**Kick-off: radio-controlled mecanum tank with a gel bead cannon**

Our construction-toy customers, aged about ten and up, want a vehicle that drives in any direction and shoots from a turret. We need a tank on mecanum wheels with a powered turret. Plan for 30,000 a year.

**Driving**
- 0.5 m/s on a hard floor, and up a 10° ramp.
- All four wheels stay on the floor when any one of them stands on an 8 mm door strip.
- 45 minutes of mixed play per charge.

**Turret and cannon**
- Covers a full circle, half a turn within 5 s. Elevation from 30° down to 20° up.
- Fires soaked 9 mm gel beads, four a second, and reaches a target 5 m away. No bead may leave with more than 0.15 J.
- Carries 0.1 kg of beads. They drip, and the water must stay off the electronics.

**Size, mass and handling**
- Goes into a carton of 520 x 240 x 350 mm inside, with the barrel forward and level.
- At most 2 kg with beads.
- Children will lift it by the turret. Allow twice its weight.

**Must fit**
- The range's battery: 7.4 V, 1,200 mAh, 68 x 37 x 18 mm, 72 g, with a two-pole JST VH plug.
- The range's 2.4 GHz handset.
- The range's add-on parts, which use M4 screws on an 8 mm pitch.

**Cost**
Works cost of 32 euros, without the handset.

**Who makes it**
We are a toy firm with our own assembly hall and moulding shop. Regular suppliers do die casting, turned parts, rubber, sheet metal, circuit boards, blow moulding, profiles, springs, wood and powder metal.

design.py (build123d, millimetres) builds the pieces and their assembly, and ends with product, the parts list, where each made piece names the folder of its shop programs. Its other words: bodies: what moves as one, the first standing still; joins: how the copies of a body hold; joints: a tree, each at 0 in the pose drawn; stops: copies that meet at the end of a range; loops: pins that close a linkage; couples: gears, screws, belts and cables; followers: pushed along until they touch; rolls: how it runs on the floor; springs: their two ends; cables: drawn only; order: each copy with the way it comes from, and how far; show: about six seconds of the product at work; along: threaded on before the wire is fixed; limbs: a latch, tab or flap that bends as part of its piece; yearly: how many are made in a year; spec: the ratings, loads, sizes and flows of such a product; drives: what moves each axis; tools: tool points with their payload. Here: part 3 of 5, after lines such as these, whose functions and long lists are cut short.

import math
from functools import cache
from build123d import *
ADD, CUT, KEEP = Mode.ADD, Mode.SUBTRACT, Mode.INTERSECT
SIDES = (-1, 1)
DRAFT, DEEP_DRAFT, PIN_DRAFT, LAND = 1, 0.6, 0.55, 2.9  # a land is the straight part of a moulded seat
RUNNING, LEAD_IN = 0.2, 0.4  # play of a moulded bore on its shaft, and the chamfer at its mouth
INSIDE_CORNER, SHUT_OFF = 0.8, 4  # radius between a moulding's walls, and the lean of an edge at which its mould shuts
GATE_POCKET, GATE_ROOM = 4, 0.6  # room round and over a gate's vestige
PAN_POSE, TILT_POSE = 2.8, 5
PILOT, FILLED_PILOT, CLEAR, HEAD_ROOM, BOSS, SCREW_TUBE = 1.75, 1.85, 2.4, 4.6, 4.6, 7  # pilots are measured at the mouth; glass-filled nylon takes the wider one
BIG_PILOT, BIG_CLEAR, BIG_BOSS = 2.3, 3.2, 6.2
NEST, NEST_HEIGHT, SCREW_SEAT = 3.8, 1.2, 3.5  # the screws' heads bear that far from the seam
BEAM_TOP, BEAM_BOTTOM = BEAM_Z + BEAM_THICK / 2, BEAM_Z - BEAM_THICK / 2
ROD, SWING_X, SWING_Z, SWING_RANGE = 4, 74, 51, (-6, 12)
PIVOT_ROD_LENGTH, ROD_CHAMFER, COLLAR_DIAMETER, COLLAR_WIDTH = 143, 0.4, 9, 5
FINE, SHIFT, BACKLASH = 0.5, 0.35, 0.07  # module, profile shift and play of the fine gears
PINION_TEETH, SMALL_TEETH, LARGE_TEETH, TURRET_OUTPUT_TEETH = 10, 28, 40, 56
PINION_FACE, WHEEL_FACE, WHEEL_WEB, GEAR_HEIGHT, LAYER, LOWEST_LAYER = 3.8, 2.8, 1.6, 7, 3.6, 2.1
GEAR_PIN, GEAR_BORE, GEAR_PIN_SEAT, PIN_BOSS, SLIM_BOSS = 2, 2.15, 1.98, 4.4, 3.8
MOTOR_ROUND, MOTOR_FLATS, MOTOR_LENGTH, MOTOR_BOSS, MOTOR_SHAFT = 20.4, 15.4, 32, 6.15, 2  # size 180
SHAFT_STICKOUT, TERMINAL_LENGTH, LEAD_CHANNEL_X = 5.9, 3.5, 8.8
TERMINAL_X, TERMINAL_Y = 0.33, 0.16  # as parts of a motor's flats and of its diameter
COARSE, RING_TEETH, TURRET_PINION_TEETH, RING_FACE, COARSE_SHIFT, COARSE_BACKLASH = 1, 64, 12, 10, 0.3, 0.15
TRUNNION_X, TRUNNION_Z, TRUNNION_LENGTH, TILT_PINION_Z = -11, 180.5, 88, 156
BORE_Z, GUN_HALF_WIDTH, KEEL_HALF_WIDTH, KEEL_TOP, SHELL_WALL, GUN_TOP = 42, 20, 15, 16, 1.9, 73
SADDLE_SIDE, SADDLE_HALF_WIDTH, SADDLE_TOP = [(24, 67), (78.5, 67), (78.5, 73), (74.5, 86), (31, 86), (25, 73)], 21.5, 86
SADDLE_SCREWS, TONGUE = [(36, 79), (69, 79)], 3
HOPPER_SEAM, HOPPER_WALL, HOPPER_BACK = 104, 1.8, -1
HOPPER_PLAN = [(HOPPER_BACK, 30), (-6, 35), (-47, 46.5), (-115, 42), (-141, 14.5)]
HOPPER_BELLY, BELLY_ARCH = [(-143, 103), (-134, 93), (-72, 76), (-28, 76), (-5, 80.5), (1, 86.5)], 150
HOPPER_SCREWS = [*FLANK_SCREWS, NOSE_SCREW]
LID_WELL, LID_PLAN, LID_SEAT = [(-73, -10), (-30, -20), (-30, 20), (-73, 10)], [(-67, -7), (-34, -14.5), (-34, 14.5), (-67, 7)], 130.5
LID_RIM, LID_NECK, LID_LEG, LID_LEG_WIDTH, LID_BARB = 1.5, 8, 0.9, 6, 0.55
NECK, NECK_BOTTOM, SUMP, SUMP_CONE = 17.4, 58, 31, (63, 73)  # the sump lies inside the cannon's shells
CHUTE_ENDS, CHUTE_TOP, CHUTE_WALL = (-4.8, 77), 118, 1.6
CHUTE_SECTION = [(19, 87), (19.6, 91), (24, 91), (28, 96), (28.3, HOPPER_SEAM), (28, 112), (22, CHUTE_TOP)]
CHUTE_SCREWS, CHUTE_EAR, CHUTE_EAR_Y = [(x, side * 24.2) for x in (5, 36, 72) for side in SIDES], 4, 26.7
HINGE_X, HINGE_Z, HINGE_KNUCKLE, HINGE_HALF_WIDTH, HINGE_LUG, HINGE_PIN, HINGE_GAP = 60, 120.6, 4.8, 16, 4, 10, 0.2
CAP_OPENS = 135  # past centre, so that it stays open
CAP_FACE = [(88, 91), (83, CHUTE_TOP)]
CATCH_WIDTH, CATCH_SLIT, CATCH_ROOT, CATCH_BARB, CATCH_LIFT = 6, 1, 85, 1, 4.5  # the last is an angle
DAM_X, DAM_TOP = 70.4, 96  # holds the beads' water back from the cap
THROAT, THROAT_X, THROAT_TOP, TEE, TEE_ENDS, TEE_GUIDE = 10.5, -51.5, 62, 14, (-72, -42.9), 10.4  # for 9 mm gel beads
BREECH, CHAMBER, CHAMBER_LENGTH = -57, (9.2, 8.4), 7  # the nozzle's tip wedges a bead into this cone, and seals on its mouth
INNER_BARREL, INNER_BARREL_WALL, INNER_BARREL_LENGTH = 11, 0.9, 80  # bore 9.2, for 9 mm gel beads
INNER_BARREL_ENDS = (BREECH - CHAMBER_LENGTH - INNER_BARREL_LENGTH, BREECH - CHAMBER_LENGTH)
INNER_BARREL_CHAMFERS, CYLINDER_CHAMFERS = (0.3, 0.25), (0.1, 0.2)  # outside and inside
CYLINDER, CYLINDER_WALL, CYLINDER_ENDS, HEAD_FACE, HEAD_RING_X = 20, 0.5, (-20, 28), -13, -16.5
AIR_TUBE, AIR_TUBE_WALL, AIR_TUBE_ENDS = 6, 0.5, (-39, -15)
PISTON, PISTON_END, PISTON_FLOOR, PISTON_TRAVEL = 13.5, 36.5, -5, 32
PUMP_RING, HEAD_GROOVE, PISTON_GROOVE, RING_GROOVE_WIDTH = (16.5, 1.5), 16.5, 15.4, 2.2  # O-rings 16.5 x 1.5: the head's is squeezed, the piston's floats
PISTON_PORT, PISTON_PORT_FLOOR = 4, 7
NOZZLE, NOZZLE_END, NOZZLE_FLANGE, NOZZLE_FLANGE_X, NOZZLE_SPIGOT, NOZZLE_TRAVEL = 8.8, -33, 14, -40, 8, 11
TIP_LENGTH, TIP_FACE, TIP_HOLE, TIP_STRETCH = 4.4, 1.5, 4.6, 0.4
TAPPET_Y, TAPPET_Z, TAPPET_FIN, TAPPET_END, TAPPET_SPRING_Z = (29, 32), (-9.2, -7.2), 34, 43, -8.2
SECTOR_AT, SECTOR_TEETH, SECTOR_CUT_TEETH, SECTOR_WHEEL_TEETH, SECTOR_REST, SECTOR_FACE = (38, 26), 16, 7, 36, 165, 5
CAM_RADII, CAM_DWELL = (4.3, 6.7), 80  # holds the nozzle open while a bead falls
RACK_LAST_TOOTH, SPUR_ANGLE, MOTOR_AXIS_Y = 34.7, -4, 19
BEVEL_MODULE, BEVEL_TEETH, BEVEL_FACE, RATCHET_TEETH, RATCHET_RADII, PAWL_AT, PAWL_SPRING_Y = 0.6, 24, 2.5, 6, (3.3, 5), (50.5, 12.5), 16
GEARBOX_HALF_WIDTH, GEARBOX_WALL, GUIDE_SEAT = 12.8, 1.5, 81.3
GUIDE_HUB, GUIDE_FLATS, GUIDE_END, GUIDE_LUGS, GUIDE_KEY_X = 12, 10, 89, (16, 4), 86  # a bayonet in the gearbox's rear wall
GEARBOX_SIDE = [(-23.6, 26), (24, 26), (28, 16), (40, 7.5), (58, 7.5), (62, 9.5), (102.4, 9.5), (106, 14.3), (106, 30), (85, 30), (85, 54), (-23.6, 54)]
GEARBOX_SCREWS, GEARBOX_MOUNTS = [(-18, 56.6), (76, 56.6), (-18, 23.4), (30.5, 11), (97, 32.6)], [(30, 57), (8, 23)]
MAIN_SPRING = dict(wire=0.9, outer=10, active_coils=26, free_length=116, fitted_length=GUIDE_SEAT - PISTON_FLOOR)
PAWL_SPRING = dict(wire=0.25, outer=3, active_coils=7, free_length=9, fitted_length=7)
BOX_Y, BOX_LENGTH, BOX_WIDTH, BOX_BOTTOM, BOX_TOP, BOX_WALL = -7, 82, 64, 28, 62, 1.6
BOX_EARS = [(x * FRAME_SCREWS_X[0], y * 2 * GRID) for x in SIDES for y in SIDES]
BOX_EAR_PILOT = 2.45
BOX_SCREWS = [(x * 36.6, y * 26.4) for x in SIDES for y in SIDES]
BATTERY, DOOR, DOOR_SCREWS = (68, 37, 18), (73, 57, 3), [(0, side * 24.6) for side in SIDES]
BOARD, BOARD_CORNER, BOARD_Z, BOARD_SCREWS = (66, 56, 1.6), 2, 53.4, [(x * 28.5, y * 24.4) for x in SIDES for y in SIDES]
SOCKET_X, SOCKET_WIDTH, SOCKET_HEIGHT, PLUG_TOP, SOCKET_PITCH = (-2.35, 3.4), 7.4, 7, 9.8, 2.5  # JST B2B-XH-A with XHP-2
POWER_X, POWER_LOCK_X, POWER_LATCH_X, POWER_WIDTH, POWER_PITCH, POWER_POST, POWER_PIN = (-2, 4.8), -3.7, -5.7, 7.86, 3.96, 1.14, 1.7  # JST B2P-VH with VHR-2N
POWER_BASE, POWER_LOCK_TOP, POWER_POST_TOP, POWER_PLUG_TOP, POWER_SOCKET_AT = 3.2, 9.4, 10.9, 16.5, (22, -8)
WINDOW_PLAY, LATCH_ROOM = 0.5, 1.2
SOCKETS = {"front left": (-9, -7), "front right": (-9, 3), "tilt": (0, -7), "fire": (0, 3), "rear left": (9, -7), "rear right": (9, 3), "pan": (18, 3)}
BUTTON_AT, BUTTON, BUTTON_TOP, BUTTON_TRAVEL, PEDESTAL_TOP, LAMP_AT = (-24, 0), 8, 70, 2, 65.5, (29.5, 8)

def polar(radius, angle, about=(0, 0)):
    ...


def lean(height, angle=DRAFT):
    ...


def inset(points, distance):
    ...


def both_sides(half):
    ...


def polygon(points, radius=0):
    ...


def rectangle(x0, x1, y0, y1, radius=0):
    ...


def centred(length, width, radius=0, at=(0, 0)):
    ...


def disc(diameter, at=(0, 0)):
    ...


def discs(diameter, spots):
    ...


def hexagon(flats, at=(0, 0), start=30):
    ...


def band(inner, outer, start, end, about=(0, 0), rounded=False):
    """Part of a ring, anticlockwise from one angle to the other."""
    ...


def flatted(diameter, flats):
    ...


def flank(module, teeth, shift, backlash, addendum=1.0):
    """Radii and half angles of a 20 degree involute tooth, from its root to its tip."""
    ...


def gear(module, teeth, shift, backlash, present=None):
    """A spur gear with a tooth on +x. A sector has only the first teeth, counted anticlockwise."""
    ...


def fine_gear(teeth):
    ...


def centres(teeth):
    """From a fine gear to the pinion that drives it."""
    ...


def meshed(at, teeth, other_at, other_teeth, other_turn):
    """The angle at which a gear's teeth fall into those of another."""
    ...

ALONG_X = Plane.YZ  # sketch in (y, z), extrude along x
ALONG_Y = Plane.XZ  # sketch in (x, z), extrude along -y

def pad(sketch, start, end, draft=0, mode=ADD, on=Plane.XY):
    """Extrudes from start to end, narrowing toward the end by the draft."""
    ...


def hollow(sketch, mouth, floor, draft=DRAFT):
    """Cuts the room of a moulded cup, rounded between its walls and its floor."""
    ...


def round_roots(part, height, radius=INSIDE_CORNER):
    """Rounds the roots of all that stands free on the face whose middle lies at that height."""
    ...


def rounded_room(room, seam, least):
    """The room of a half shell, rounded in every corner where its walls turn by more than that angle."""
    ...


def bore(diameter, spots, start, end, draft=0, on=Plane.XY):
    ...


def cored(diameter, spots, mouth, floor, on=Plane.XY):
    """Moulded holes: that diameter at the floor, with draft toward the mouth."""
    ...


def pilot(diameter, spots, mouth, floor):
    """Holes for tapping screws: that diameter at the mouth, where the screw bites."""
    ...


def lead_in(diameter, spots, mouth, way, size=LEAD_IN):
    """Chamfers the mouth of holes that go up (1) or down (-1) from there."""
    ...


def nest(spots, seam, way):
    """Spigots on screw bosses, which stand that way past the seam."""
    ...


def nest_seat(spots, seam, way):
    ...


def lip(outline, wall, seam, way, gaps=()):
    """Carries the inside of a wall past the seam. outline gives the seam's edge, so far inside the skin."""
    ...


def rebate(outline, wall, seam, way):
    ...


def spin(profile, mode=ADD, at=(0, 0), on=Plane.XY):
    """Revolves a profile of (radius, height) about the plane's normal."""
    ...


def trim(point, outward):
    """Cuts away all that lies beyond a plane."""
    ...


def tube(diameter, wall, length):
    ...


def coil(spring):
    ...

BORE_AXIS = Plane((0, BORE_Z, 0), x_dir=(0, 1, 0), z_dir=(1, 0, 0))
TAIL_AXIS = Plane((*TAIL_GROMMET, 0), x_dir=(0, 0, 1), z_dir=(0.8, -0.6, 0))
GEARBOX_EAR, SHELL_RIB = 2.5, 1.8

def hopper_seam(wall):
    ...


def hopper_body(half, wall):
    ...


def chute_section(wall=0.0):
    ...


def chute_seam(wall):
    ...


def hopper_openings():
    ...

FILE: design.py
def make_lower_hopper():
    bottom, belly, (low, high) = HOPPER_SEAM - 34, HOPPER_BELLY[2][1], SUMP_CONE
    with BuildPart() as hopper:
        add(hopper_body(-1, 0))
        add(rounded_room(hopper_body(-1, HOPPER_WALL), HOPPER_SEAM, 20), mode=CUT)
        with BuildPart(mode=Mode.PRIVATE) as tubes:
            pad(discs(SCREW_TUBE + 0.6, HOPPER_SCREWS), bottom, HOPPER_SEAM, DEEP_DRAFT)
            add(hopper_body(-1, HOPPER_WALL / 2), mode=KEEP)
        add(tubes.part)
        spin([(0, NECK_BOTTOM), (NECK / 2 - 0.1, NECK_BOTTOM), (NECK / 2, low), (SUMP / 2 - 0.1, high), (SUMP / 2, belly + 1.4), (0, belly + 1.4)], at=(THROAT_X, 0))
        round_roots(hopper, belly)
        spin([(0, NECK_BOTTOM), (TEE / 2 + 0.15 + LEAD_IN, NECK_BOTTOM), (TEE / 2 + 0.15, NECK_BOTTOM + LEAD_IN), (TEE / 2 + 0.05, THROAT_TOP + 0.1), (THROAT / 2, THROAT_TOP + 0.1),
              (THROAT / 2 + 0.05, low + 0.5), (SUMP / 2 - HOPPER_WALL, high + 1), (SUMP / 2 - HOPPER_WALL + 0.1, belly + 3), (0, belly + 3)], CUT, (THROAT_X, 0))
        add(hopper_openings(), mode=CUT)
        bore(CLEAR, HOPPER_SCREWS, HOPPER_SEAM, bottom)
        bore(HEAD_ROOM + 0.6, HOPPER_SCREWS, bottom, HOPPER_SEAM - SCREW_SEAT, DEEP_DRAFT)
        nest_seat(HOPPER_SCREWS, HOPPER_SEAM, -1)
        lip(hopper_seam, HOPPER_WALL, HOPPER_SEAM, 1, [centred(6, 2 * HOPPER_PLAN[0][1], at=(HOPPER_BACK, 0))])
    return hopper.part


LID_LEGS = [(LID_PLAN[0][0] + LID_RIM + 0.2, -1), (LID_PLAN[1][0] - LID_RIM - 0.2, 1)]  # outer face and its way


def make_hopper_lid():
    catch, end = LID_SEAT - LID_NECK + 0.1, LID_SEAT - LID_NECK - 2
    leg = [(0, LID_SEAT), (0, catch), (LID_BARB, catch - LID_BARB), (LID_BARB, catch - LID_BARB - 0.3), (-0.1, end), (-LID_LEG, end), (-LID_LEG - 0.2, LID_SEAT)]
    with BuildPart() as lid:
        pad(polygon(LID_PLAN, 3), LID_SEAT, LID_SEAT + 3.5, 6)
        fillet(lid.faces().sort_by(Axis.Z)[-1].edges(), 0.8)
        pad(polygon(inset(LID_PLAN, LID_RIM + 0.2), 1.5) - centred(200, LID_LEG_WIDTH + 2), LID_SEAT, LID_SEAT - 2.6)
        pad(polygon(inset(LID_PLAN, LID_RIM + 1.5), 0.8), LID_SEAT - 2.6, LID_SEAT + 1.8, DRAFT, CUT)
        with BuildPart(mode=Mode.PRIVATE) as legs:
            pad([polygon([(x + way * out, z) for out, z in leg]) for x, way in LID_LEGS], -LID_LEG_WIDTH, LID_LEG_WIDTH, on=ALONG_Y)
            pad(centred(200, LID_LEG_WIDTH), LID_SEAT, end - 1, DEEP_DRAFT, KEEP)
        add(legs.part)
    return lid.part


def chute_shell(half):
    front, back = CHUTE_ENDS
    pad(chute_section(), front, back, on=ALONG_X)
    edge = CHUTE_TOP if half > 0 else CHUTE_SECTION[0][1]
    pad(rectangle(front, front + 1.3, -12, 12), edge, edge + half * 1.3)  # hooks behind the hopper's rear wall
    pad(rectangle(front, back, -40, 40), HOPPER_SEAM, HOPPER_SEAM + half * 20, DEEP_DRAFT, KEEP)
    with BuildPart(mode=Mode.PRIVATE) as room:
        pad(chute_section(CHUTE_WALL), front - 1, back + 1, on=ALONG_X)
        pad(discs(BOSS + 1.2 if half > 0 else SCREW_TUBE + 0.4, CHUTE_SCREWS), HOPPER_SEAM + half * 20, HOPPER_SEAM, DEEP_DRAFT, CUT)
    add(room.part, mode=CUT)


HINGE_END = HINGE_HALF_WIDTH + HINGE_GAP + HINGE_LUG


def make_upper_chute():
    lug = polygon([(HINGE_X - 3.6, CHUTE_TOP - 0.5), (HINGE_X + 3.6, CHUTE_TOP - 0.5), (HINGE_X + 2.55, HINGE_Z + 0.6), (HINGE_X - 2.55, HINGE_Z + 0.6)]) + disc(5.24, (HINGE_X, HINGE_Z))
    with BuildPart() as chute:
        chute_shell(1)
        pad(rectangle(HINGE_X + 1.6, CHUTE_ENDS[1] + 1, -HINGE_HALF_WIDTH - HINGE_GAP, HINGE_HALF_WIDTH + HINGE_GAP), CHUTE_TOP + 1, CHUTE_TOP - 3, DEEP_DRAFT, CUT)
        with BuildPart(mode=Mode.PRIVATE) as lugs:
            pad(lug, -HINGE_END, HINGE_END, on=ALONG_Y)
            pad([centred(10, HINGE_LUG, at=(HINGE_X, side * (HINGE_END - HINGE_LUG / 2))) for side in SIDES], CHUTE_TOP - 0.5, HINGE_Z + 3, DEEP_DRAFT, KEEP)
        add(lugs.part)
        bore(GEAR_PIN_SEAT, [(HINGE_X, HINGE_Z)], -30, 30, on=ALONG_Y)
        rebate(chute_seam, CHUTE_WALL, HOPPER_SEAM, 1)
        nest(CHUTE_SCREWS, HOPPER_SEAM, -1)
        pilot(PILOT, CHUTE_SCREWS, HOPPER_SEAM - NEST_HEIGHT, HOPPER_SEAM + 9)
    return chute.part


SILL_X, SILL_TOP = CHUTE_ENDS[1] - CHUTE_WALL, CAP_FACE[0][1] - 0.1  # the sill closes the chute under its cap, which latches behind it


def make_lower_chute():
    floor = CHUTE_SECTION[0][1]
    with BuildPart() as chute:
        chute_shell(-1)
        with BuildPart(mode=Mode.PRIVATE) as walls:
            pad(rectangle(SILL_X, CHUTE_ENDS[1], -30, 30), floor, SILL_TOP)
            pad(rectangle(DAM_X, DAM_X + CHUTE_WALL, -30, 30), floor, DAM_TOP, DRAFT)
            pad(chute_section(CHUTE_WALL / 2), *CHUTE_ENDS, mode=KEEP, on=ALONG_X)
        add(walls.part)
        pad(discs(CHUTE_EAR, [(x, math.copysign(CHUTE_EAR_Y, y)) for x, y in CHUTE_SCREWS]), HOPPER_SEAM, CHUTE_SECTION[3][1] + 0.5, DEEP_DRAFT)
        pad(rectangle(SADDLE_SCREWS[0][0] - 3.5, SADDLE_SCREWS[1][0] + 3.5, -TONGUE / 2, TONGUE / 2), floor, SADDLE_SCREWS[0][1] - 4, DEEP_DRAFT)
        round_roots(chute, floor)
        pad([centred(1.5, 26, at=(x, 0)) for x, _ in SADDLE_SCREWS], floor, SADDLE_TOP + 0.05)
        bore(CLEAR, SADDLE_SCREWS, -TONGUE, TONGUE, on=ALONG_Y)
        bore(CLEAR, CHUTE_SCREWS, HOPPER_SEAM, floor)
        bore(HEAD_ROOM + 0.2, CHUTE_SCREWS, floor, HOPPER_SEAM - SCREW_SEAT, DEEP_DRAFT)
        nest_seat(CHUTE_SCREWS, HOPPER_SEAM, -1)
        lip(chute_seam, CHUTE_WALL, HOPPER_SEAM, 1)
    return chute.part


CAP_RIM, CAP_OUTLINE, CAP_DRAFT, CAP_STOP_RADIUS = CHUTE_ENDS[1] + 0.2, both_sides(CHUTE_SECTION[2:]), 3, 3.5
CAP_STOP = polar(CAP_STOP_RADIUS, 180 + math.degrees(math.asin((HINGE_Z - CHUTE_TOP) / CAP_STOP_RADIUS)) - CAP_OPENS, (HINGE_X, HINGE_Z))
CATCH_HEEL, CATCH_TIP = SILL_X - 0.6 * CATCH_BARB, SILL_X - 2.2 * CATCH_BARB

def make_chute_cap():
    (low_x, low_z), (high_x, high_z) = CAP_FACE
    outward = Vector(high_z - low_z, 0, low_x - high_x).normalized()
    knuckle = HINGE_Z - HINGE_KNUCKLE / 2
    tongue = [(HINGE_X, knuckle), (HINGE_X + 2, knuckle - 0.03), (HINGE_X + 2, CHUTE_TOP - 1.3), (CAP_RIM + 1, CHUTE_TOP - 1.6), (CAP_RIM + 1, CHUTE_TOP - 0.1), (HINGE_X + 4, CHUTE_TOP + 0.1),
              (HINGE_X + 2.2, HINGE_Z + 0.9), (HINGE_X + 0.6, HINGE_Z + 3), CAP_STOP]
    catch = [(CAP_RIM, low_z), (SILL_X + 0.05, low_z), (CATCH_HEEL, low_z - CATCH_BARB), (CATCH_HEEL - 0.4, low_z - CATCH_BARB + 0.05), (CATCH_TIP, low_z + 0.2), (CATCH_TIP + 0.1, low_z + 1.2), (CAP_RIM, low_z + CHUTE_WALL)]
    with BuildPart() as cap:
        pad(polygon(CAP_OUTLINE), CAP_RIM, low_x + 1, CAP_DRAFT, on=ALONG_X)
        trim((low_x, 0, low_z), outward)
        chamfer(cap.faces().sort_by(Axis.X)[-1].edges(), 1)
        with BuildPart(mode=Mode.PRIVATE) as room:
            pad(polygon(inset(CAP_OUTLINE, CHUTE_WALL)), CAP_RIM, low_x + 1, CAP_DRAFT, on=ALONG_X)
            trim(Vector(low_x, 0, low_z) - outward * 2, outward)
            fillet(room.faces().sort_by(Axis.X)[-1].edges(), INSIDE_CORNER)
        add(room.part, mode=CUT)
        pad([centred(CATCH_SLIT, 5, at=(side * (CATCH_WIDTH + CATCH_SLIT) / 2, low_z + 1)) for side in SIDES], CAP_RIM, CATCH_ROOT, DEEP_DRAFT, CUT, ALONG_X)  # frees the catch
        pad(polygon(catch), -CATCH_WIDTH / 2, CATCH_WIDTH / 2, on=ALONG_Y)
        pad(polygon(tongue) + disc(HINGE_KNUCKLE, (HINGE_X, HINGE_Z)), -HINGE_HALF_WIDTH, HINGE_HALF_WIDTH, on=ALONG_Y)
        for side in SIDES:
            bore(GEAR_BORE, [(HINGE_X, HINGE_Z)], side * HINGE_HALF_WIDTH, side * (HINGE_END - HINGE_PIN - 0.5), on=ALONG_Y)
    return cap.part


# Firing unit. Round pieces have the cannon's x as their z.

SPUR_AT = polar(centres(SECTOR_WHEEL_TEETH), SPUR_ANGLE, SECTOR_AT)
BEVEL_AT = (SPUR_AT[0] + math.sqrt(centres(SMALL_TEETH) ** 2 - (SPUR_AT[1] - MOTOR_AXIS_Y) ** 2), MOTOR_AXIS_Y)
BEVEL_RADIUS = BEVEL_MODULE * BEVEL_TEETH / 2
BEVEL_BACK, RATCHET_BACK, SPUR_Z = -5, -8.4, SECTOR_FACE / 2 + 0.3
FIRING_MOTOR_X = BEVEL_AT[0] + BEVEL_RADIUS + 4
AXLES, AXLE_LENGTH = [SECTOR_AT, SPUR_AT, BEVEL_AT, PAWL_AT], 24
AXLE_SEAT = 2.15  # in the left half, which only steadies the axles; the right half, into which they are pressed, sets their centres
GEARBOX_INSIDE = GEARBOX_HALF_WIDTH - GEARBOX_WALL
RACK_Y = SECTOR_AT[1] + COARSE * SECTOR_TEETH / 2
PISTON_WING, PISTON_RING_X = (9.2, 2), HEAD_FACE + 3
TAPPET_SPRING_AT = (sum(TAPPET_Y) / 2, TAPPET_SPRING_Z)
MOTOR_WALL_X = FIRING_MOTOR_X - GEARBOX_WALL
TAPPET_SPRING = dict(wire=0.4, outer=4.4, active_coils=23, free_length=38, fitted_length=round(MOTOR_WALL_X - TAPPET_END, 1))  # 2.2 to 3.8 N
PAWL_BACK_X, RATCHET_FACE_ANGLE = 49.6, 175
SPUR_TURN = meshed(SPUR_AT, PINION_TEETH, SECTOR_AT, SECTOR_WHEEL_TEETH, SECTOR_REST)
BEVEL_TURN = meshed(BEVEL_AT, PINION_TEETH, SPUR_AT, SMALL_TEETH, SPUR_TURN)
MOTOR_AXIS = Plane((0, MOTOR_AXIS_Y, 0), x_dir=(0, 1, 0), z_dir=(1, 0, 0))


def chamfered_tube(diameter, wall, ends, chamfers):
    with BuildPart() as part:
        with Locations((0, 0, ends[0])):
            add(tube(diameter, wall, ends[1] - ends[0]))
        for radius, size in zip((diameter / 2, diameter / 2 - wall), chamfers):
            chamfer(part.edges().filter_by(GeomType.CIRCLE).filter_by(lambda edge: abs(edge.radius - radius) < 1e-6 and min(abs(edge.center().Z - z) for z in ends) < 1e-6), size)
    return part.part


def make_inner_barrel():
    return chamfered_tube(INNER_BARREL, INNER_BARREL_WALL, INNER_BARREL_ENDS, INNER_BARREL_CHAMFERS)


def make_feed_tee():
    """x is up."""
    throat = Plane((0, 0, THROAT_X), x_dir=(0, 0, 1), z_dir=(1, 0, 0))
    with BuildPart() as tee:
        for end in TEE_ENDS:
            pad(disc(TEE + 0.4), THROAT_X, end, DEEP_DRAFT)
        pad(disc(TEE), 0, THROAT_TOP - BORE_Z, on=throat)
        cored(TEE_GUIDE, [(0, 0)], TEE_ENDS[1], BREECH)
        cored(INNER_BARREL + 0.06, [(0, 0)], TEE_ENDS[0], INNER_BARREL_ENDS[1])
        spin([(0, BREECH), (CHAMBER[0] / 2, BREECH), (CHAMBER[1] / 2, INNER_BARREL_ENDS[1]), (0, INNER_BARREL_ENDS[1])], CUT)
        cored(THROAT - 0.4, [(0, 0)], THROAT_TOP - BORE_Z, 0, on=throat)
    return tee.part


def make_cylinder():
    return chamfered_tube(CYLINDER, CYLINDER_WALL, CYLINDER_ENDS, CYLINDER_CHAMFERS)


def make_cylinder_head():
    front, plug, groove = CYLINDER_ENDS[0] - 2, CYLINDER / 2 - CYLINDER_WALL - 0.1, [HEAD_RING_X + side * RING_GROOVE_WIDTH / 2 for side in SIDES]
    with BuildPart() as head:
        spin([(0, front), (CYLINDER / 2, front), (CYLINDER / 2, CYLINDER_ENDS[0]), (plug, CYLINDER_ENDS[0]), (plug, groove[0]), (HEAD_GROOVE / 2, groove[0]),
              (HEAD_GROOVE / 2, groove[1]), (plug, groove[1]), (plug, HEAD_FACE - 0.5), (plug - 0.4, HEAD_FACE), (0, HEAD_FACE)])
        spin([(4.5, front), (6.6, front), (6.5, AIR_TUBE_ENDS[1]), (4.6, AIR_TUBE_ENDS[1])], CUT)
        cored(AIR_TUBE + 0.06, [(0, 0)], front, AIR_TUBE_ENDS[1])
        bore(AIR_TUBE - 2 * AIR_TUBE_WALL, [(0, 0)], AIR_TUBE_ENDS[1], HEAD_FACE)
    return head.part


def make_air_tube():
    with BuildPart() as part:
        with Locations((0, 0, AIR_TUBE_ENDS[0])):
            add(tube(AIR_TUBE, AIR_TUBE_WALL, AIR_TUBE_ENDS[1] - AIR_TUBE_ENDS[0]))
    return part.part


def make_piston():
    """Its ring only touches the bore; two ports let the shot's pressure under it, and let air past it on the way back."""
    head, ring, groove = CYLINDER / 2 - CYLINDER_WALL - 0.2, PISTON_GROOVE / 2, [PISTON_RING_X + side * RING_GROOVE_WIDTH / 2 for side in SIDES]
    pitch, tip, root = math.pi * COARSE, RACK_Y - COARSE, RACK_Y + 1.25 * COARSE
    half = lambda y: pitch / 4 - COARSE_BACKLASH / 2 + (y - RACK_Y) * math.tan(math.radians(20))
    teeth = [RACK_LAST_TOOTH - k * pitch for k in reversed(range(SECTOR_CUT_TEETH))]
    rack = [(x + way * half(y), y) for x in teeth for way, y in ((-1, root), (-1, tip), (1, tip), (1, root))]
    with BuildPart() as piston:
        spin([(0, HEAD_FACE), (head, HEAD_FACE), (head, groove[0]), (ring, groove[0]), (ring, groove[1]), (head, groove[1]),
              (head, PISTON_RING_X + 2.6), (PISTON / 2, PISTON_RING_X + 2.8), (PISTON / 2 - 0.1, PISTON_END), (0, PISTON_END)], on=BORE_AXIS)
        for side in SIDES:
            pad(rectangle(HEAD_FACE - 1, groove[1], BORE_Z - PISTON_PORT / 2, BORE_Z + PISTON_PORT / 2), side * PISTON_PORT_FLOOR, side * CYLINDER, mode=CUT)
        pad(polygon([*rack, (rack[-1][0], root + 1.2), (rack[0][0], root + 1.2)]), 0.3 - SECTOR_FACE / 2, SECTOR_FACE / 2 - 0.3)
        pad(rectangle(PISTON_END - 12, PISTON_END, BORE_Z - PISTON_WING[1] / 2, BORE_Z + PISTON_WING[1] / 2), -PISTON_WING[0], PISTON_WING[0])
        spin([(0, PISTON_END), (5.5, PISTON_END), (5.15, PISTON_FLOOR), (3.4, PISTON_FLOOR), (3.3, HEAD_FACE + 2.4), (0, HEAD_FACE + 2.4)], CUT, on=BORE_AXIS)
    return piston.part


GEARBOX_BACK = GEARBOX_SIDE[-2][0] - GEARBOX_WALL


def make_spring_guide():
    """Pushed in behind the spring when the gearbox is shut, and locked by a quarter turn of its flats."""
    with BuildPart() as guide:
        spin([(0, GUIDE_SEAT), (3.8, GUIDE_SEAT), (3.4, PISTON_END + 3), (2.6, PISTON_END + 1), (0, PISTON_END + 1)])
        pad(disc(GUIDE_HUB) + (disc(GUIDE_LUGS[0]) & centred(2 * GUIDE_LUGS[0], GUIDE_LUGS[1])), GUIDE_SEAT, GEARBOX_BACK - 0.05)
        pad(flatted(GUIDE_HUB, GUIDE_FLATS), GEARBOX_BACK - 0.05, GUIDE_END, DEEP_DRAFT)
        spin([(0, GUIDE_END), (3.5, GUIDE_END), (3.4, GEARBOX_BACK), (2.2, GEARBOX_BACK - 1), (1.8, PISTON_END + 4), (0, PISTON_END + 4)], CUT)
    return guide.part


NOZZLE_FRONT, NOZZLE_SHOULDER = BREECH + TIP_FACE, BREECH + TIP_LENGTH


def make_nozzle():
    """A straight land at its rear slides on the air tube."""
    slide, land, flange = AIR_TUBE / 2 + 0.06, NOZZLE_END - LAND, NOZZLE_FLANGE_X + 2
    with BuildPart() as nozzle:
        spin([(slide + lean(land - NOZZLE_FRONT, DEEP_DRAFT), NOZZLE_FRONT), (NOZZLE_SPIGOT / 2, NOZZLE_FRONT), (NOZZLE_SPIGOT / 2, NOZZLE_SHOULDER), (NOZZLE / 2, NOZZLE_SHOULDER),
              (NOZZLE / 2 + 0.15, NOZZLE_FLANGE_X), (NOZZLE_FLANGE / 2, NOZZLE_FLANGE_X), (NOZZLE_FLANGE / 2, flange), (NOZZLE / 2 + 0.1, flange), (NOZZLE / 2, NOZZLE_END),
              (slide + 0.3, NOZZLE_END), (slide, NOZZLE_END - 0.3), (slide, land)])
    return nozzle.part


def make_nozzle_tip():
    outer, seat = TEE_GUIDE / 2 - 0.2, (NOZZLE_SPIGOT - TIP_STRETCH) / 2
    with BuildPart() as tip:
        spin([(TIP_HOLE / 2, BREECH), (outer, BREECH), (outer, NOZZLE_SHOULDER), (seat, NOZZLE_SHOULDER), (seat, NOZZLE_FRONT), (TIP_HOLE / 2, NOZZLE_FRONT)])
    return tip.part


def make_tappet():
    (low, high), (under, over) = TAPPET_Y, TAPPET_Z
    front, spring_y, coil_width = NOZZLE_FLANGE_X - 2.2, TAPPET_SPRING_AT[0], TAPPET_SPRING["outer"]
    with BuildPart() as tappet:
        pad([rectangle(front, TAPPET_END, low, high), rectangle(front, NOZZLE_FLANGE_X + 4.2, low, BORE_Z + 4), rectangle(TAPPET_FIN, TAPPET_FIN + 3, low - 0.8, high),
             centred(2, coil_width, at=(TAPPET_END - 1, spring_y)), centred(12, coil_width - 2, at=(TAPPET_END + 6, spring_y))], under, over)
        pad([rectangle(x, x + 2.22, BORE_Z - 4, BORE_Z + 4) for x in (front, NOZZLE_FLANGE_X + 1.98)], over, -NOZZLE / 2 - 0.7)
        pad(rectangle(TAPPET_FIN, TAPPET_FIN + 3, low - 0.8, high), over, -SECTOR_FACE / 2 - 1, DEEP_DRAFT)
    return tappet.part


def make_sector_gear():
    """Its first tooth and the start of its cam lie on +x."""
    face = SECTOR_FACE / 2
    with BuildPart() as sector:
        pad(gear(COARSE, SECTOR_TEETH, 0, COARSE_BACKLASH, SECTOR_CUT_TEETH), -face, face)
        pad(fine_gear(SECTOR_WHEEL_TEETH), face, face + LAYER + 0.1)
        pad(disc(10.6), face + LAYER + 0.1, -0.5, DRAFT, CUT)
        pad(disc(5), -0.5, face + LAYER + 0.1, DRAFT)
        pad(band(*CAM_RADII, 0, CAM_DWELL, rounded=True), -face, TAPPET_Z[1] + 0.5, DEEP_DRAFT)
        Hole(GEAR_BORE / 2)
    return sector.part


def bevel_teeth(teeth, mate):
    """Straight bevel teeth round -z, with their cones' apex at the origin."""
    cone, reach = math.atan2(teeth, mate), BEVEL_MODULE * math.hypot(teeth, mate) / 2
    virtual = teeth / math.cos(cone)
    side = flank(BEVEL_MODULE, virtual, 0.3 if teeth < mate else -0.3, 2 * BACKLASH, 0.85)
    side = [(side[0][0] - 0.3, side[0][1]), *side]
    points = [polar(r, way * a, (-BEVEL_MODULE * virtual / 2, 0)) for way in SIDES for r, a in side[::-way]]
    along = Vector(math.sin(cone), 0, -math.cos(cone))
    sections = [Plane(along * reach * f, x_dir=(math.cos(cone), 0, math.sin(cone)), z_dir=along) * polygon([(x * f, y * f) for x, y in points]) for f in (1 - BEVEL_FACE / reach, 1.15)]
    tooth = loft(sections, ruled=True, mode=Mode.PRIVATE)
    add([tooth.rotate(Axis.Z, k * 360 / teeth) for k in range(teeth)])
    root = along * reach + Vector(math.cos(cone), 0, math.sin(cone)) * (side[1][0] - BEVEL_MODULE * virtual / 2)
    return root.X, root.Z


def make_bevel_pinion():
    with BuildPart() as pinion:
        r, z = bevel_teeth(PINION_TEETH, BEVEL_TEETH)
        spin([(0, 0.66 * z), (0.66 * r, 0.66 * z), (1.2 * r, 1.2 * z), (0, 1.2 * z)])
        trim((0, 0, -BEVEL_RADIUS), (0, 0, -1))
        trim((0, 0, 0.7 * z), (0, 0, 1))
        pad(disc(4.4), -BEVEL_RADIUS, -BEVEL_RADIUS - 2.2)
        bore(MOTOR_SHAFT - 0.04, [(0, 0)], 0, -2 * BEVEL_RADIUS)
    return pinion.part


def make_bevel_gear():
    """Ratchet, bevel wheel and spur pinion in one."""
    ratchet = [polar(r, RATCHET_FACE_ANGLE - BEVEL_TURN + k * 360 / RATCHET_TEETH + a) for k in range(RATCHET_TEETH) for r, a in ((RATCHET_RADII[1], 0), (RATCHET_RADII[0], 0), (sum(RATCHET_RADII) / 2, 180 / RATCHET_TEETH))]
    with BuildPart() as part:
        r, z = bevel_teeth(BEVEL_TEETH, PINION_TEETH)
        spin([(0, 0.66 * z), (0.66 * r, 0.66 * z), (1.2 * r, 1.2 * z), (1.2 * r, BEVEL_BACK), (0, BEVEL_BACK)])
        pad(disc(2 * BEVEL_RADIUS + 0.3), BEVEL_BACK, 0, DRAFT, KEEP)
        pad(disc(6.6), 0.7 * z, SPUR_Z + LAYER - 0.7, DEEP_DRAFT)
        pad(fine_gear(PINION_TEETH), SPUR_Z + LAYER - 0.7, SPUR_Z + LAYER + PINION_FACE)
        pad(polygon(ratchet), BEVEL_BACK, RATCHET_BACK)
        for end in (RATCHET_BACK, SPUR_Z + LAYER + PINION_FACE):
            cored(GEAR_BORE, [(0, 0)], end, 0)
    return part.part


def make_pawl():
    with BuildPart() as pawl:
        pad(disc(4.6, PAWL_AT) + polygon([(PAWL_BACK_X, PAWL_AT[1]), (51.6, PAWL_AT[1]), (51.9, 16.6), (53.2, 18.6), (53.1, 18.9), (50.6, 18.9), (PAWL_BACK_X, 17.8)]), RATCHET_BACK, BEVEL_BACK - 0.3)
        bore(GEAR_BORE, [PAWL_AT], RATCHET_BACK, 0)
    return pawl.part


def make_main_spring():
    return coil(MAIN_SPRING)


def make_tappet_spring():
    return coil(TAPPET_SPRING)


def make_pawl_spring():
    return coil(PAWL_SPRING)


def gearbox_openings(side):
    """The ways of nozzle, tappet, spring guide and motor lead through the gearbox's wall."""
    with BuildPart() as openings:
        pad(disc(GUIDE_HUB + 0.3) + centred(GUIDE_LUGS[1] + 0.4, GUIDE_LUGS[0] + 0.8), GEARBOX_BACK - 0.3, GEARBOX_BACK + GEARBOX_WALL + 1, on=BORE_AXIS)
        pad(disc(NOZZLE + 0.8), GEARBOX_SIDE[0][0] - 1, CYLINDER_ENDS[0] - 2, on=BORE_AXIS)
        pad(centred(8, 3, 1.2), -11, -7, on=TAIL_AXIS)
        if side < 0:
            room = 0.2 + lean(TAPPET_Z[0], SHUT_OFF)
            pad(rectangle(GEARBOX_SIDE[0][0] - 2, CYLINDER_ENDS[0] - 1, TAPPET_Y[0] - room, TAPPET_Y[1] + room), 0, -TAPPET_Z[0] + 0.1, SHUT_OFF)
    return openings.part


def gearbox_half(side):
    root, top = GEARBOX_INSIDE + 0.5, GEARBOX_SIDE[-1][1] - 1
    (low, high), (under, over) = TAPPET_Y, TAPPET_Z
    wing, stop = PISTON_WING[1] / 2 + 0.2, PISTON_END + PISTON_TRAVEL
    motor = (GEARBOX_SIDE[6][1] + 1, GEARBOX_SIDE[8][1] - 1)
    with BuildPart() as half:
        pad(polygon(GEARBOX_SIDE), 0, GEARBOX_HALF_WIDTH, DRAFT)
        pad(discs(BOSS + 1.8, GEARBOX_SCREWS), 0, SCREW_SEAT if side > 0 else 8, DRAFT)
        if side > 0:
            pad(discs(BOSS + 3, GEARBOX_MOUNTS), 0, GEARBOX_EAR, DRAFT)
        pad(polygon(inset(GEARBOX_SIDE, GEARBOX_WALL)), 0, GEARBOX_INSIDE, DRAFT, CUT)
        saddles = [*(rectangle(x, x + 1.5, high + 1.5, top) for x in (-14, 20)), rectangle(CYLINDER_ENDS[1] + 0.1, CYLINDER_ENDS[1] + 1.6, BORE_Z + 2, top)]
        pad([*saddles, rectangle(GUIDE_SEAT - 1.5, GEARBOX_SIDE[-2][0] - 1, 32.5, top), rectangle(MOTOR_WALL_X, FIRING_MOTOR_X, motor[0], high + 1.5)], root, 0, DEEP_DRAFT)
        pad([rectangle(x, x + 1.5, *motor) for x in (FIRING_MOTOR_X + 6, FIRING_MOTOR_X + 24)], root, 0, DEEP_DRAFT)
        pad(rectangle(FIRING_MOTOR_X + MOTOR_LENGTH + 0.1, FIRING_MOTOR_X + MOTOR_LENGTH + 1.6, MOTOR_AXIS_Y + 4, motor[1]), root, 0, DEEP_DRAFT)
        rails = rectangle(CYLINDER_ENDS[1] + 0.5, stop + 1.5, BORE_Z - wing - 1.4, BORE_Z + wing + 1.4) - rectangle(0, stop, BORE_Z - wing, BORE_Z + wing)
        pad(rails, root, PISTON / 2 + 0.4)
        bore(CYLINDER + 0.1, [(0, 0)], CYLINDER_ENDS[0] - 2.1, CYLINDER_ENDS[1] + 0.1, on=BORE_AXIS)
        bore(PISTON + 0.6, [(0, 0)], CYLINDER_ENDS[1], CYLINDER_ENDS[1] + 2, on=BORE_AXIS)
        bore(MAIN_SPRING["outer"] + 0.8, [(0, 0)], GUIDE_SEAT - 2, GUIDE_SEAT, on=BORE_AXIS)
        bore(GUIDE_LUGS[0] + 2 * GATE_ROOM, [(0, 0)], GUIDE_SEAT - 0.3, GEARBOX_BACK, on=BORE_AXIS)
        bore(MOTOR_BOSS + 0.05, [(0, 0)], MOTOR_WALL_X - 1, FIRING_MOTOR_X + 1, on=MOTOR_AXIS)
        pad(flatted(MOTOR_ROUND + 0.1, MOTOR_FLATS + 0.1), FIRING_MOTOR_X + 1, FIRING_MOTOR_X + MOTOR_LENGTH, mode=CUT, on=MOTOR_AXIS)
        if side > 0:
            for at, height in ((SECTOR_AT, SPUR_Z + LAYER), (SPUR_AT, SPUR_Z + GEAR_HEIGHT + 0.2), (BEVEL_AT, SPUR_Z + GEAR_HEIGHT + 0.6), (PAWL_AT, SPUR_Z + LAYER)):
                pad(disc(PIN_BOSS, at), root, height, DRAFT)
                lead_in(GEAR_PIN, [at], height, 1)
            pad(centred(2, 3.4, at=(PAWL_AT[0], PAWL_AT[1] - 2.9)), root, 0, DEEP_DRAFT)
            pad(centred(1.6, 1.7, at=(PAWL_AT[0], PAWL_AT[1] - 2.3)), 0, BEVEL_BACK - 0.1, DEEP_DRAFT)  # keeps the pawl down
            pad(centred(3.6, 2, at=(PAWL_BACK_X - 4.8, PAWL_SPRING_Y)), root, RATCHET_BACK + PAWL_SPRING["outer"] + 0.2, DEEP_DRAFT)  # keeps the pawl's spring on its bed
            pad([rectangle(x, x + 2.4, low - 0.4, high - 1.2) for x in (-8, 16)], root, over + 0.1, DEEP_DRAFT)  # keep the tappet down
            bore(CLEAR, GEARBOX_SCREWS + GEARBOX_MOUNTS, 0, SCREW_SEAT)
            nest_seat(GEARBOX_SCREWS, 0, 1)
        else:
            pad(disc(PIN_BOSS - 0.6, SECTOR_AT), root, SECTOR_FACE / 2 + 0.2, DEEP_DRAFT)
            pad(discs(PIN_BOSS, [BEVEL_AT, PAWL_AT]), root, 0.1 - RATCHET_BACK, DRAFT)
            pad(disc(SLIM_BOSS, SPUR_AT), root, 0.2 - SPUR_Z, PIN_DRAFT)  # keeps the spur gear off the sector's wheel
            cored(GEAR_PIN + 0.05, [SPUR_AT], 0.2 - SPUR_Z, AXLE_LENGTH / 2 - 2 * LAND)
            pad([rectangle(x, x + 2.2, low - 1.8, high + 1.6) for x in (-16, 24)], root, -over - 0.6)
            pad([rectangle(x, x + 4, low - 0.1, high + 0.1) for x in (-17, 23)], 0, 0.1 - under, mode=CUT)
            pad([rectangle(TAPPET_END + 10, MOTOR_WALL_X + 0.5, y - 0.6, y + 0.6) for y in (TAPPET_SPRING_AT[0] + k * (TAPPET_SPRING["outer"] / 2 + 0.9) for k in SIDES)], root, -over - 0.6)
            pad(rectangle(PAWL_BACK_X - 8.5, PAWL_BACK_X - PAWL_SPRING["fitted_length"], PAWL_SPRING_Y - 2.2, PAWL_SPRING_Y + 2), root, -BEVEL_BACK, DEEP_DRAFT)
            pad([rectangle(PAWL_BACK_X - 8, PAWL_BACK_X - 3, y, y + 1) for y in (PAWL_SPRING_Y - 2.7, PAWL_SPRING_Y + 1.7)], root, 6.9)
            pad(centred(5, 1.2, at=(PAWL_BACK_X - 5.5, PAWL_SPRING_Y)), root, 0.1 - RATCHET_BACK, DRAFT)  # beds the pawl's spring level with the pawl
            nest(GEARBOX_SCREWS, 0, -1)
            pilot(PILOT, GEARBOX_SCREWS, -NEST_HEIGHT, 8)
        bore(AXLE_SEAT if side > 0 else GEAR_PIN_SEAT, AXLES, 0, AXLE_LENGTH / 2 + (0.05 if side > 0 else 0))
        add(gearbox_openings(side), mode=CUT)
        if side < 0:
            mirror(about=Plane.XY, mode=Mode.REPLACE)
    return half.part


def make_left_gearbox():
    return gearbox_half(1)


def make_right_gearbox():
    return gearbox_half(-1)


# Electronics box: z from the floor

WELL_TOP, WELL_WALL, WELL_CORNER = BOX_BOTTOM + BATTERY[2] + 0.3, 1.5, 1.3
BOARD_TOP = BOARD_Z + BOARD[2]
LEAD_GROOVE = (19, 4.6, 6)  # x, width and depth of the battery lead's way out of its well
SWITCH_BODY, SWITCH_STEM, SWITCH_STEM_TOP = (8, 8), (2.5, 3), 67.6


def box_seam(wall=0.0):
    return centred(BOX_LENGTH - 2 * wall, BOX_WIDTH - 2 * wall, 5 - wall)


def make_box_tray():
    well = (BATTERY[0] + 1.6, BATTERY[1] + 1.2)
    floor, (x, wide, deep) = BOX_BOTTOM + BOX_WALL, LEAD_GROOVE
    with BuildPart() as tray:
        pad(box_seam(), BEAM_BOTTOM, BOX_BOTTOM, 1.5)
        pad([centred(6, 4, at=(math.copysign(BOX_LENGTH / 2 + 1.6, x), y)) for x, y in BOX_EARS], BEAM_BOTTOM, BEAM_BOTTOM - 8, DRAFT)
        pad(discs(BIG_BOSS + 0.4, BOX_EARS), BEAM_BOTTOM, BEAM_BOTTOM - 9, DRAFT)
        with BuildPart(mode=Mode.PRIVATE) as room:
            pad(box_seam(BOX_WALL), BEAM_BOTTOM, floor, 1.5)
            pad(centred(well[0] + 2 * WELL_WALL, well[1] + 2 * WELL_WALL, WELL_CORNER + WELL_WALL), floor, WELL_TOP + WELL_WALL, DRAFT, CUT)  # battery well
            fillet(room.faces().filter_by(Plane.XY).sort_by(Axis.Z)[1].edges(), INSIDE_CORNER + WELL_WALL)
            fillet(room.faces().sort_by(Axis.Z)[0].edges(), INSIDE_CORNER)
        add(room.part, mode=CUT)
        pad(rectangle(x - wide / 2 - 1.5, x + wide / 2 + 1.5, 1 - BOX_WIDTH / 2, 0), floor, floor + deep, DRAFT)
        pad(discs(SCREW_TUBE + 0.4, BOX_SCREWS), floor, BEAM_BOTTOM, DEEP_DRAFT)
        pad(discs(BOSS + 0.6, BOARD_SCREWS), floor, BOARD_Z, DEEP_DRAFT)
        pad(discs(BOSS + 0.4, DOOR_SCREWS), floor, BOX_BOTTOM + 7, DRAFT)
        round_roots(tray, floor, INSIDE_CORNER / 2)
        hollow(centred(*well, WELL_CORNER), BOX_BOTTOM, WELL_TOP)
        hollow(rectangle(x - wide / 2, x + wide / 2, -BOX_WIDTH, 0), BOX_BOTTOM, BOX_BOTTOM + deep)
        pilot(BOX_EAR_PILOT, BOX_EARS, BEAM_BOTTOM, BEAM_BOTTOM - 9)
        bore(CLEAR, BOX_SCREWS, BEAM_BOTTOM, BOX_BOTTOM)
        bore(HEAD_ROOM + 0.3, BOX_SCREWS, BOX_BOTTOM, BEAM_BOTTOM - SCREW_SEAT, DEEP_DRAFT)
        nest_seat(BOX_SCREWS, BEAM_BOTTOM, -1)
        lip(box_seam, BOX_WALL, BEAM_BOTTOM, 1)
        pilot(PILOT, BOARD_SCREWS, BOARD_Z, BOARD_Z - 16)
        pilot(PILOT, DOOR_SCREWS, BOX_BOTTOM, BOX_BOTTOM + 7)
    return tray.part


def make_box_lid():
    ceiling = BOX_TOP - BOX_WALL
    with BuildPart() as lid:
        pad(box_seam(), BEAM_BOTTOM, BOX_TOP, 3)
        fillet(lid.faces().sort_by(Axis.Z)[-1].edges(), 2.5)
        pad(centred(21, 21, 3, BUTTON_AT), BOX_TOP, PEDESTAL_TOP, 20)
        pad(box_seam(BOX_WALL), BEAM_BOTTOM, ceiling, 3, CUT)
        pad(centred(18.6, 18.6, 2.4, BUTTON_AT), ceiling, PEDESTAL_TOP - BOX_WALL, 20, CUT)
        pad(discs(BOSS + 1, BOX_SCREWS), ceiling + 0.3, BEAM_BOTTOM, DRAFT)
        rebate(box_seam, BOX_WALL, BEAM_BOTTOM, 1)
        nest(BOX_SCREWS, BEAM_BOTTOM, -1)
        pilot(PILOT, BOX_SCREWS, BEAM_BOTTOM - NEST_HEIGHT, ceiling - 1)
        bore(BUTTON + 0.5, [BUTTON_AT], PEDESTAL_TOP, ceiling)
        pad([centred(8, 14, 1, (LAMP_AT[0], LAMP_AT[1] - 2)), centred(BOX_LENGTH - 8, BOX_WIDTH - 8, 3) - centred(BOX_LENGTH - 10.4, BOX_WIDTH - 10.4, 1.8)], BOX_TOP, BOX_TOP - 0.5, mode=CUT)
        window = lambda x0, x1, width, at: Pos(*at) * rectangle(x0 - WINDOW_PLAY, x1 + WINDOW_PLAY, -width / 2 - WINDOW_PLAY, width / 2 + WINDOW_PLAY)
        pad([centred(2.6, 2.6, at=LAMP_AT), window(POWER_LATCH_X - LATCH_ROOM, POWER_X[1], POWER_WIDTH, POWER_SOCKET_AT),
             *(window(*SOCKET_X, SOCKET_WIDTH, at) for at in SOCKETS.values())], BOX_TOP, ceiling, mode=CUT)
    return lid.part


def make_battery_door():
    bottom = BOX_BOTTOM - DOOR[2]
    with BuildPart() as door:
        pad(centred(*DOOR[:2], 8), BOX_BOTTOM, bottom, 5)
        pad([centred(BATTERY[0] / 2 - 3, BATTERY[1] - 3, 2, (side * BATTERY[0] / 4, 0)) for side in SIDES], BOX_BOTTOM, bottom + 1.8, mode=CUT)
        bore(HEAD_ROOM, DOOR_SCREWS, bottom, BOX_BOTTOM - 1.2)
        bore(CLEAR, DOOR_SCREWS, bottom, BOX_BOTTOM)
    return door.part


def make_power_button():
    bottom = SWITCH_STEM_TOP - 2.4
    with BuildPart() as button:
        pad(disc(BUTTON), bottom, BUTTON_TOP, DRAFT)
        fillet(button.faces().sort_by(Axis.Z)[-1].edges(), 1)
        pad(centred(SWITCH_STEM[0] - 0.06, SWITCH_STEM[1] - 0.06), bottom, SWITCH_STEM_TOP, mode=CUT)
    return button.part


def make_main_board():
    with BuildPart() as board:
        with BuildSketch():
            RectangleRounded(*BOARD[:2], BOARD_CORNER)
            with Locations(*BOARD_SCREWS):
                Circle(CLEAR / 2, mode=CUT)
            with Locations(POWER_SOCKET_AT), GridLocations(0, POWER_PITCH, 1, 2):
                Circle(POWER_PIN / 2, mode=CUT)
        extrude(amount=BOARD[2])
    return board.part


# Bought parts


def tapping_screw(diameter, length):
    head, high = 1.9 * diameter, 0.83 * diameter
    with BuildPart() as screw:
        spin([(0, -length), (0.1 * diameter, -length), (diameter / 2, 0.8 * diameter - length), (diameter / 2, 0), (head / 2, 0), (head / 2, 0.58 * high), (head / 3, high), (0, high)])
        pad([centred(diameter, 0.22 * diameter), centred(0.22 * diameter, diameter)], high, high / 2, mode=CUT)
    return screw.part


def button_screw(diameter, length):
    head, high = 1.9 * diameter, 0.55 * diameter
    with BuildPart() as screw:
        with BuildSketch(Plane.XZ):
            with BuildLine():
                Polyline((0.39 * diameter, high), (0, high), (0, -length), (0.39 * diameter, -length), (diameter / 2, 0.12 * diameter - length), (diameter / 2, 0), (head / 2, 0), (head / 2, 0.15 * high))
                RadiusArc((head / 2, 0.15 * high), (0.39 * diameter, high), -0.9 * diameter)
            make_face()
        revolve()
        pad(hexagon(0.625 * diameter), high, 0.35 * high, mode=CUT)
    return screw.part


def cap_screw(length):
    """ISO 4762 M2.5."""
    with BuildPart() as screw:
        spin([(0, -length), (0.95, -length), (1.25, 0.3 - length), (1.25, 0), (2.25, 0), (2.25, 2.25), (2.05, 2.5), (0, 2.5)])
        pad(hexagon(2), 2.5, 1.1, mode=CUT)
    return screw.part


def nut():
    """ISO 10511 M4."""
    with BuildPart() as part:
        pad(hexagon(7), 0, 3.2)
        spin([(0, 3.2), (3.3, 3.2), (2.8, 5), (0, 5)])
        Hole(2)
    return part.part


def countersunk_screw(length):
    """ISO 7046 M1.6."""
    with BuildPart() as screw:
        spin([(0, -length), (0.6, -length), (0.8, 0.2 - length), (0.8, -0.7), (1.5, 0), (0, 0)])
        pad([centred(1.6, 0.4), centred(0.4, 1.6)], 0, -0.6, mode=CUT)
    return screw.part


def shaft_collar():
    with BuildPart() as collar:
        Cylinder(COLLAR_DIAMETER / 2, COLLAR_WIDTH)
        Hole(ROD / 2 + 0.01)
        bore(2.5, [(0, 0)], 0, COLLAR_DIAMETER, on=ALONG_X)
    return collar.part


def motor_can(round_, flats, length, boss, shaft, tapped=()):
    """The shaft points to -z from the front face."""
    with BuildPart() as can:
        pad(flatted(round_, flats), 0, length)
        pad(disc(boss), 0, -1.6 * shaft / 2)
        pad(disc(boss), length, length + shaft)
        pad([centred(0.4, shaft, at=(TERMINAL_X * flats, side * TERMINAL_Y * round_)) for side in SIDES], length, length + TERMINAL_LENGTH)
        bore(shaft + 0.06, [(0, 0)], -2, length + 0.1)
        for at in tapped:
            bore(1.6, [at], 0, 2.2)
    return can.part


def motor_rotor(length, shaft):
    with BuildPart() as rotor:
        pad(disc(shaft), -SHAFT_STICKOUT, length)
    return rotor.part

def battery():
    with BuildPart() as pack:
        Box(*BATTERY, align=(Align.CENTER, Align.CENTER, Align.MIN))
        fillet(pack.edges().filter_by(Axis.X), 3)
    return pack.part


def across_pins(x0, x1, width):
    return rectangle(x0, x1, -width / 2, width / 2)


def motor_socket():
    near, far = SOCKET_X
    with BuildPart() as part:
        pad(across_pins(near, far, SOCKET_WIDTH), 0, SOCKET_HEIGHT)
        pad(across_pins(near + 0.8, far - 0.8, SOCKET_WIDTH - 1.6), 2, SOCKET_HEIGHT, mode=CUT)
        pad(across_pins(near, near + 1, 1.6), 3, SOCKET_HEIGHT, mode=CUT)
    return part.part


def motor_plug():
    near, far = SOCKET_X
    with BuildPart() as part:
        pad(across_pins(near + 0.78, far - 0.78, SOCKET_WIDTH - 1.56), 2, PLUG_TOP)
        pad(across_pins(near + 0.3, near + 1, 1.2), 3.2, PLUG_TOP)
        pad(across_pins(near + 0.5, far - 0.5, SOCKET_WIDTH), PLUG_TOP - 1, PLUG_TOP)
    return part.part


def power_posts(size):
    return [centred(size, size, at=(0, side * POWER_PITCH / 2)) for side in SIDES]


def battery_socket():
    """An open header with a wall for the plug's latch."""
    with BuildPart() as part:
        pad(across_pins(*POWER_X, POWER_WIDTH), 0, POWER_BASE)
        pad(across_pins(POWER_LOCK_X, POWER_X[0], POWER_PITCH + 1.5), 0, POWER_LOCK_TOP)
        pad(power_posts(POWER_POST), POWER_BASE, POWER_POST_TOP)
    return part.part


def battery_plug():
    """Goes over the posts; its latch hangs outside the header's wall."""
    with BuildPart() as part:
        pad(across_pins(POWER_X[0] + 0.1, POWER_X[1], POWER_WIDTH), POWER_BASE, POWER_PLUG_TOP)
        pad(across_pins(POWER_LATCH_X, POWER_LATCH_X + 1.2, POWER_PITCH), POWER_BASE + 2, POWER_PLUG_TOP)
        pad(across_pins(POWER_LATCH_X, 0, POWER_PITCH), POWER_LOCK_TOP + 0.6, POWER_LOCK_TOP + 2)
        pad(power_posts(POWER_POST - 0.04), POWER_BASE, POWER_POST_TOP + 0.5, mode=CUT)
    return part.part


def switch_body():
    with BuildPart() as body:
        pad(centred(SWITCH_BODY[0], SWITCH_BODY[0]), 0, SWITCH_BODY[1])
        pad(centred(SWITCH_STEM[0] + 0.1, SWITCH_STEM[1] + 0.1), 2, SWITCH_BODY[1], mode=CUT)
    return body.part


def switch_stem():
    with BuildPart() as stem:
        pad(centred(*SWITCH_STEM), 2 + BUTTON_TRAVEL, SWITCH_STEM_TOP - BOARD_TOP)
    return stem.part


def o_ring(inner, cord):
    with BuildPart() as ring:
        Torus((inner + cord) / 2, cord / 2)
    return ring.part


# Where each copy lies, what it moves with, and the order in which it is fitted

PLACES, BODIES, TYRES, MOTOR_SEATS, SLEEVES = {}, {"frame": []}, {}, {}, {}
JOINS, JOINTS, COUPLES, FOLLOWERS, DRIVES, SPRINGS, STOPS, LOOPS, LIMBS = [], [], [], [], [], [], [], [], []
WORLD, FLIP = Location(), Rot(180, 0, 0)
UP, DOWN = (0, 0, 1), (0, 0, -1)
SIDE_NAMES = {-1: "left", 1: "right"}
TURRET = Rot(0, 0, PAN_POSE)
GUN = TURRET * Pos(TRUNNION_X, 0, TRUNNION_Z) * Rot(0, -TILT_POSE, 0)
GUN_SIDE_VIEW = GUN * ALONG_Y.location
BORE = GUN_SIDE_VIEW * BORE_AXIS.location


def point(place, *xyz):
    return [round(v, 4) for v in (place * Pos(*xyz)).position]


def way(place, direction):
    return [round(v, 6) for v in (place * Pos(*direction)).position - place.position]


def facing(origin, z_dir, x_dir=(1, 0, 0)):
    return Plane(origin, x_dir=x_dir, z_dir=z_dir).location


def put(piece, place, body="frame"):
    PLACES.setdefault(piece, []).append(place)
    BODIES.setdefault(body, []).append(f"{piece}-{len(PLACES[piece])}")
    return BODIES[body][-1]


def step(copies, place, direction, travel):
    return {"put": copies if isinstance(copies, list) else [copies], "from": way(place, direction), "travel": travel}


def first(*copies):
    return {"put": list(copies)}


def group(name, *steps):
    return {"group": name, "steps": list(steps)}


def screws(piece, place, spots, z, body="frame", flipped=False):
    """One step of screws whose heads bear at z, driven toward -z, or toward +z if flipped."""
    names = [put(piece, place * Pos(*at, z) * (FLIP if flipped else WORLD), body) for at in spots]
    return step(names, place, DOWN if flipped else UP, 40)


def joint(name, on, place, direction=UP, kind="hinge", moves=None, **more):
    JOINTS.append({"name": name, "type": kind, "on": on, "moves": moves or name, "at": point(place, 0, 0, 0), "axis": way(place, direction), **more})
    return name


def mesh(follows, drive, ratio, between):
    """Spur gears; the ratio is the driver's teeth over the follower's."""
    a, b = (Vector(j["axis"]) for name in (follows, drive) for j in JOINTS if j["name"] == name)
    COUPLES.append({"follows": follows, "drive": drive, "ratio": -ratio * round(a.dot(b)), "between": between})


def motor(name, size, place, on, pinion, pinion_place):
    """A motor with its pinion pressed on, as a group. The rotor's body has the motor's name."""
    can, rotor, gear_ = put(f"{size} motor can", place, on), put(f"{size} motor rotor", place, name), put(pinion, pinion_place, name)
    JOINS.append([gear_, rotor, "press"])
    return group(name, first(can, rotor), step(gear_, place, DOWN, 10)), [can, rotor], gear_
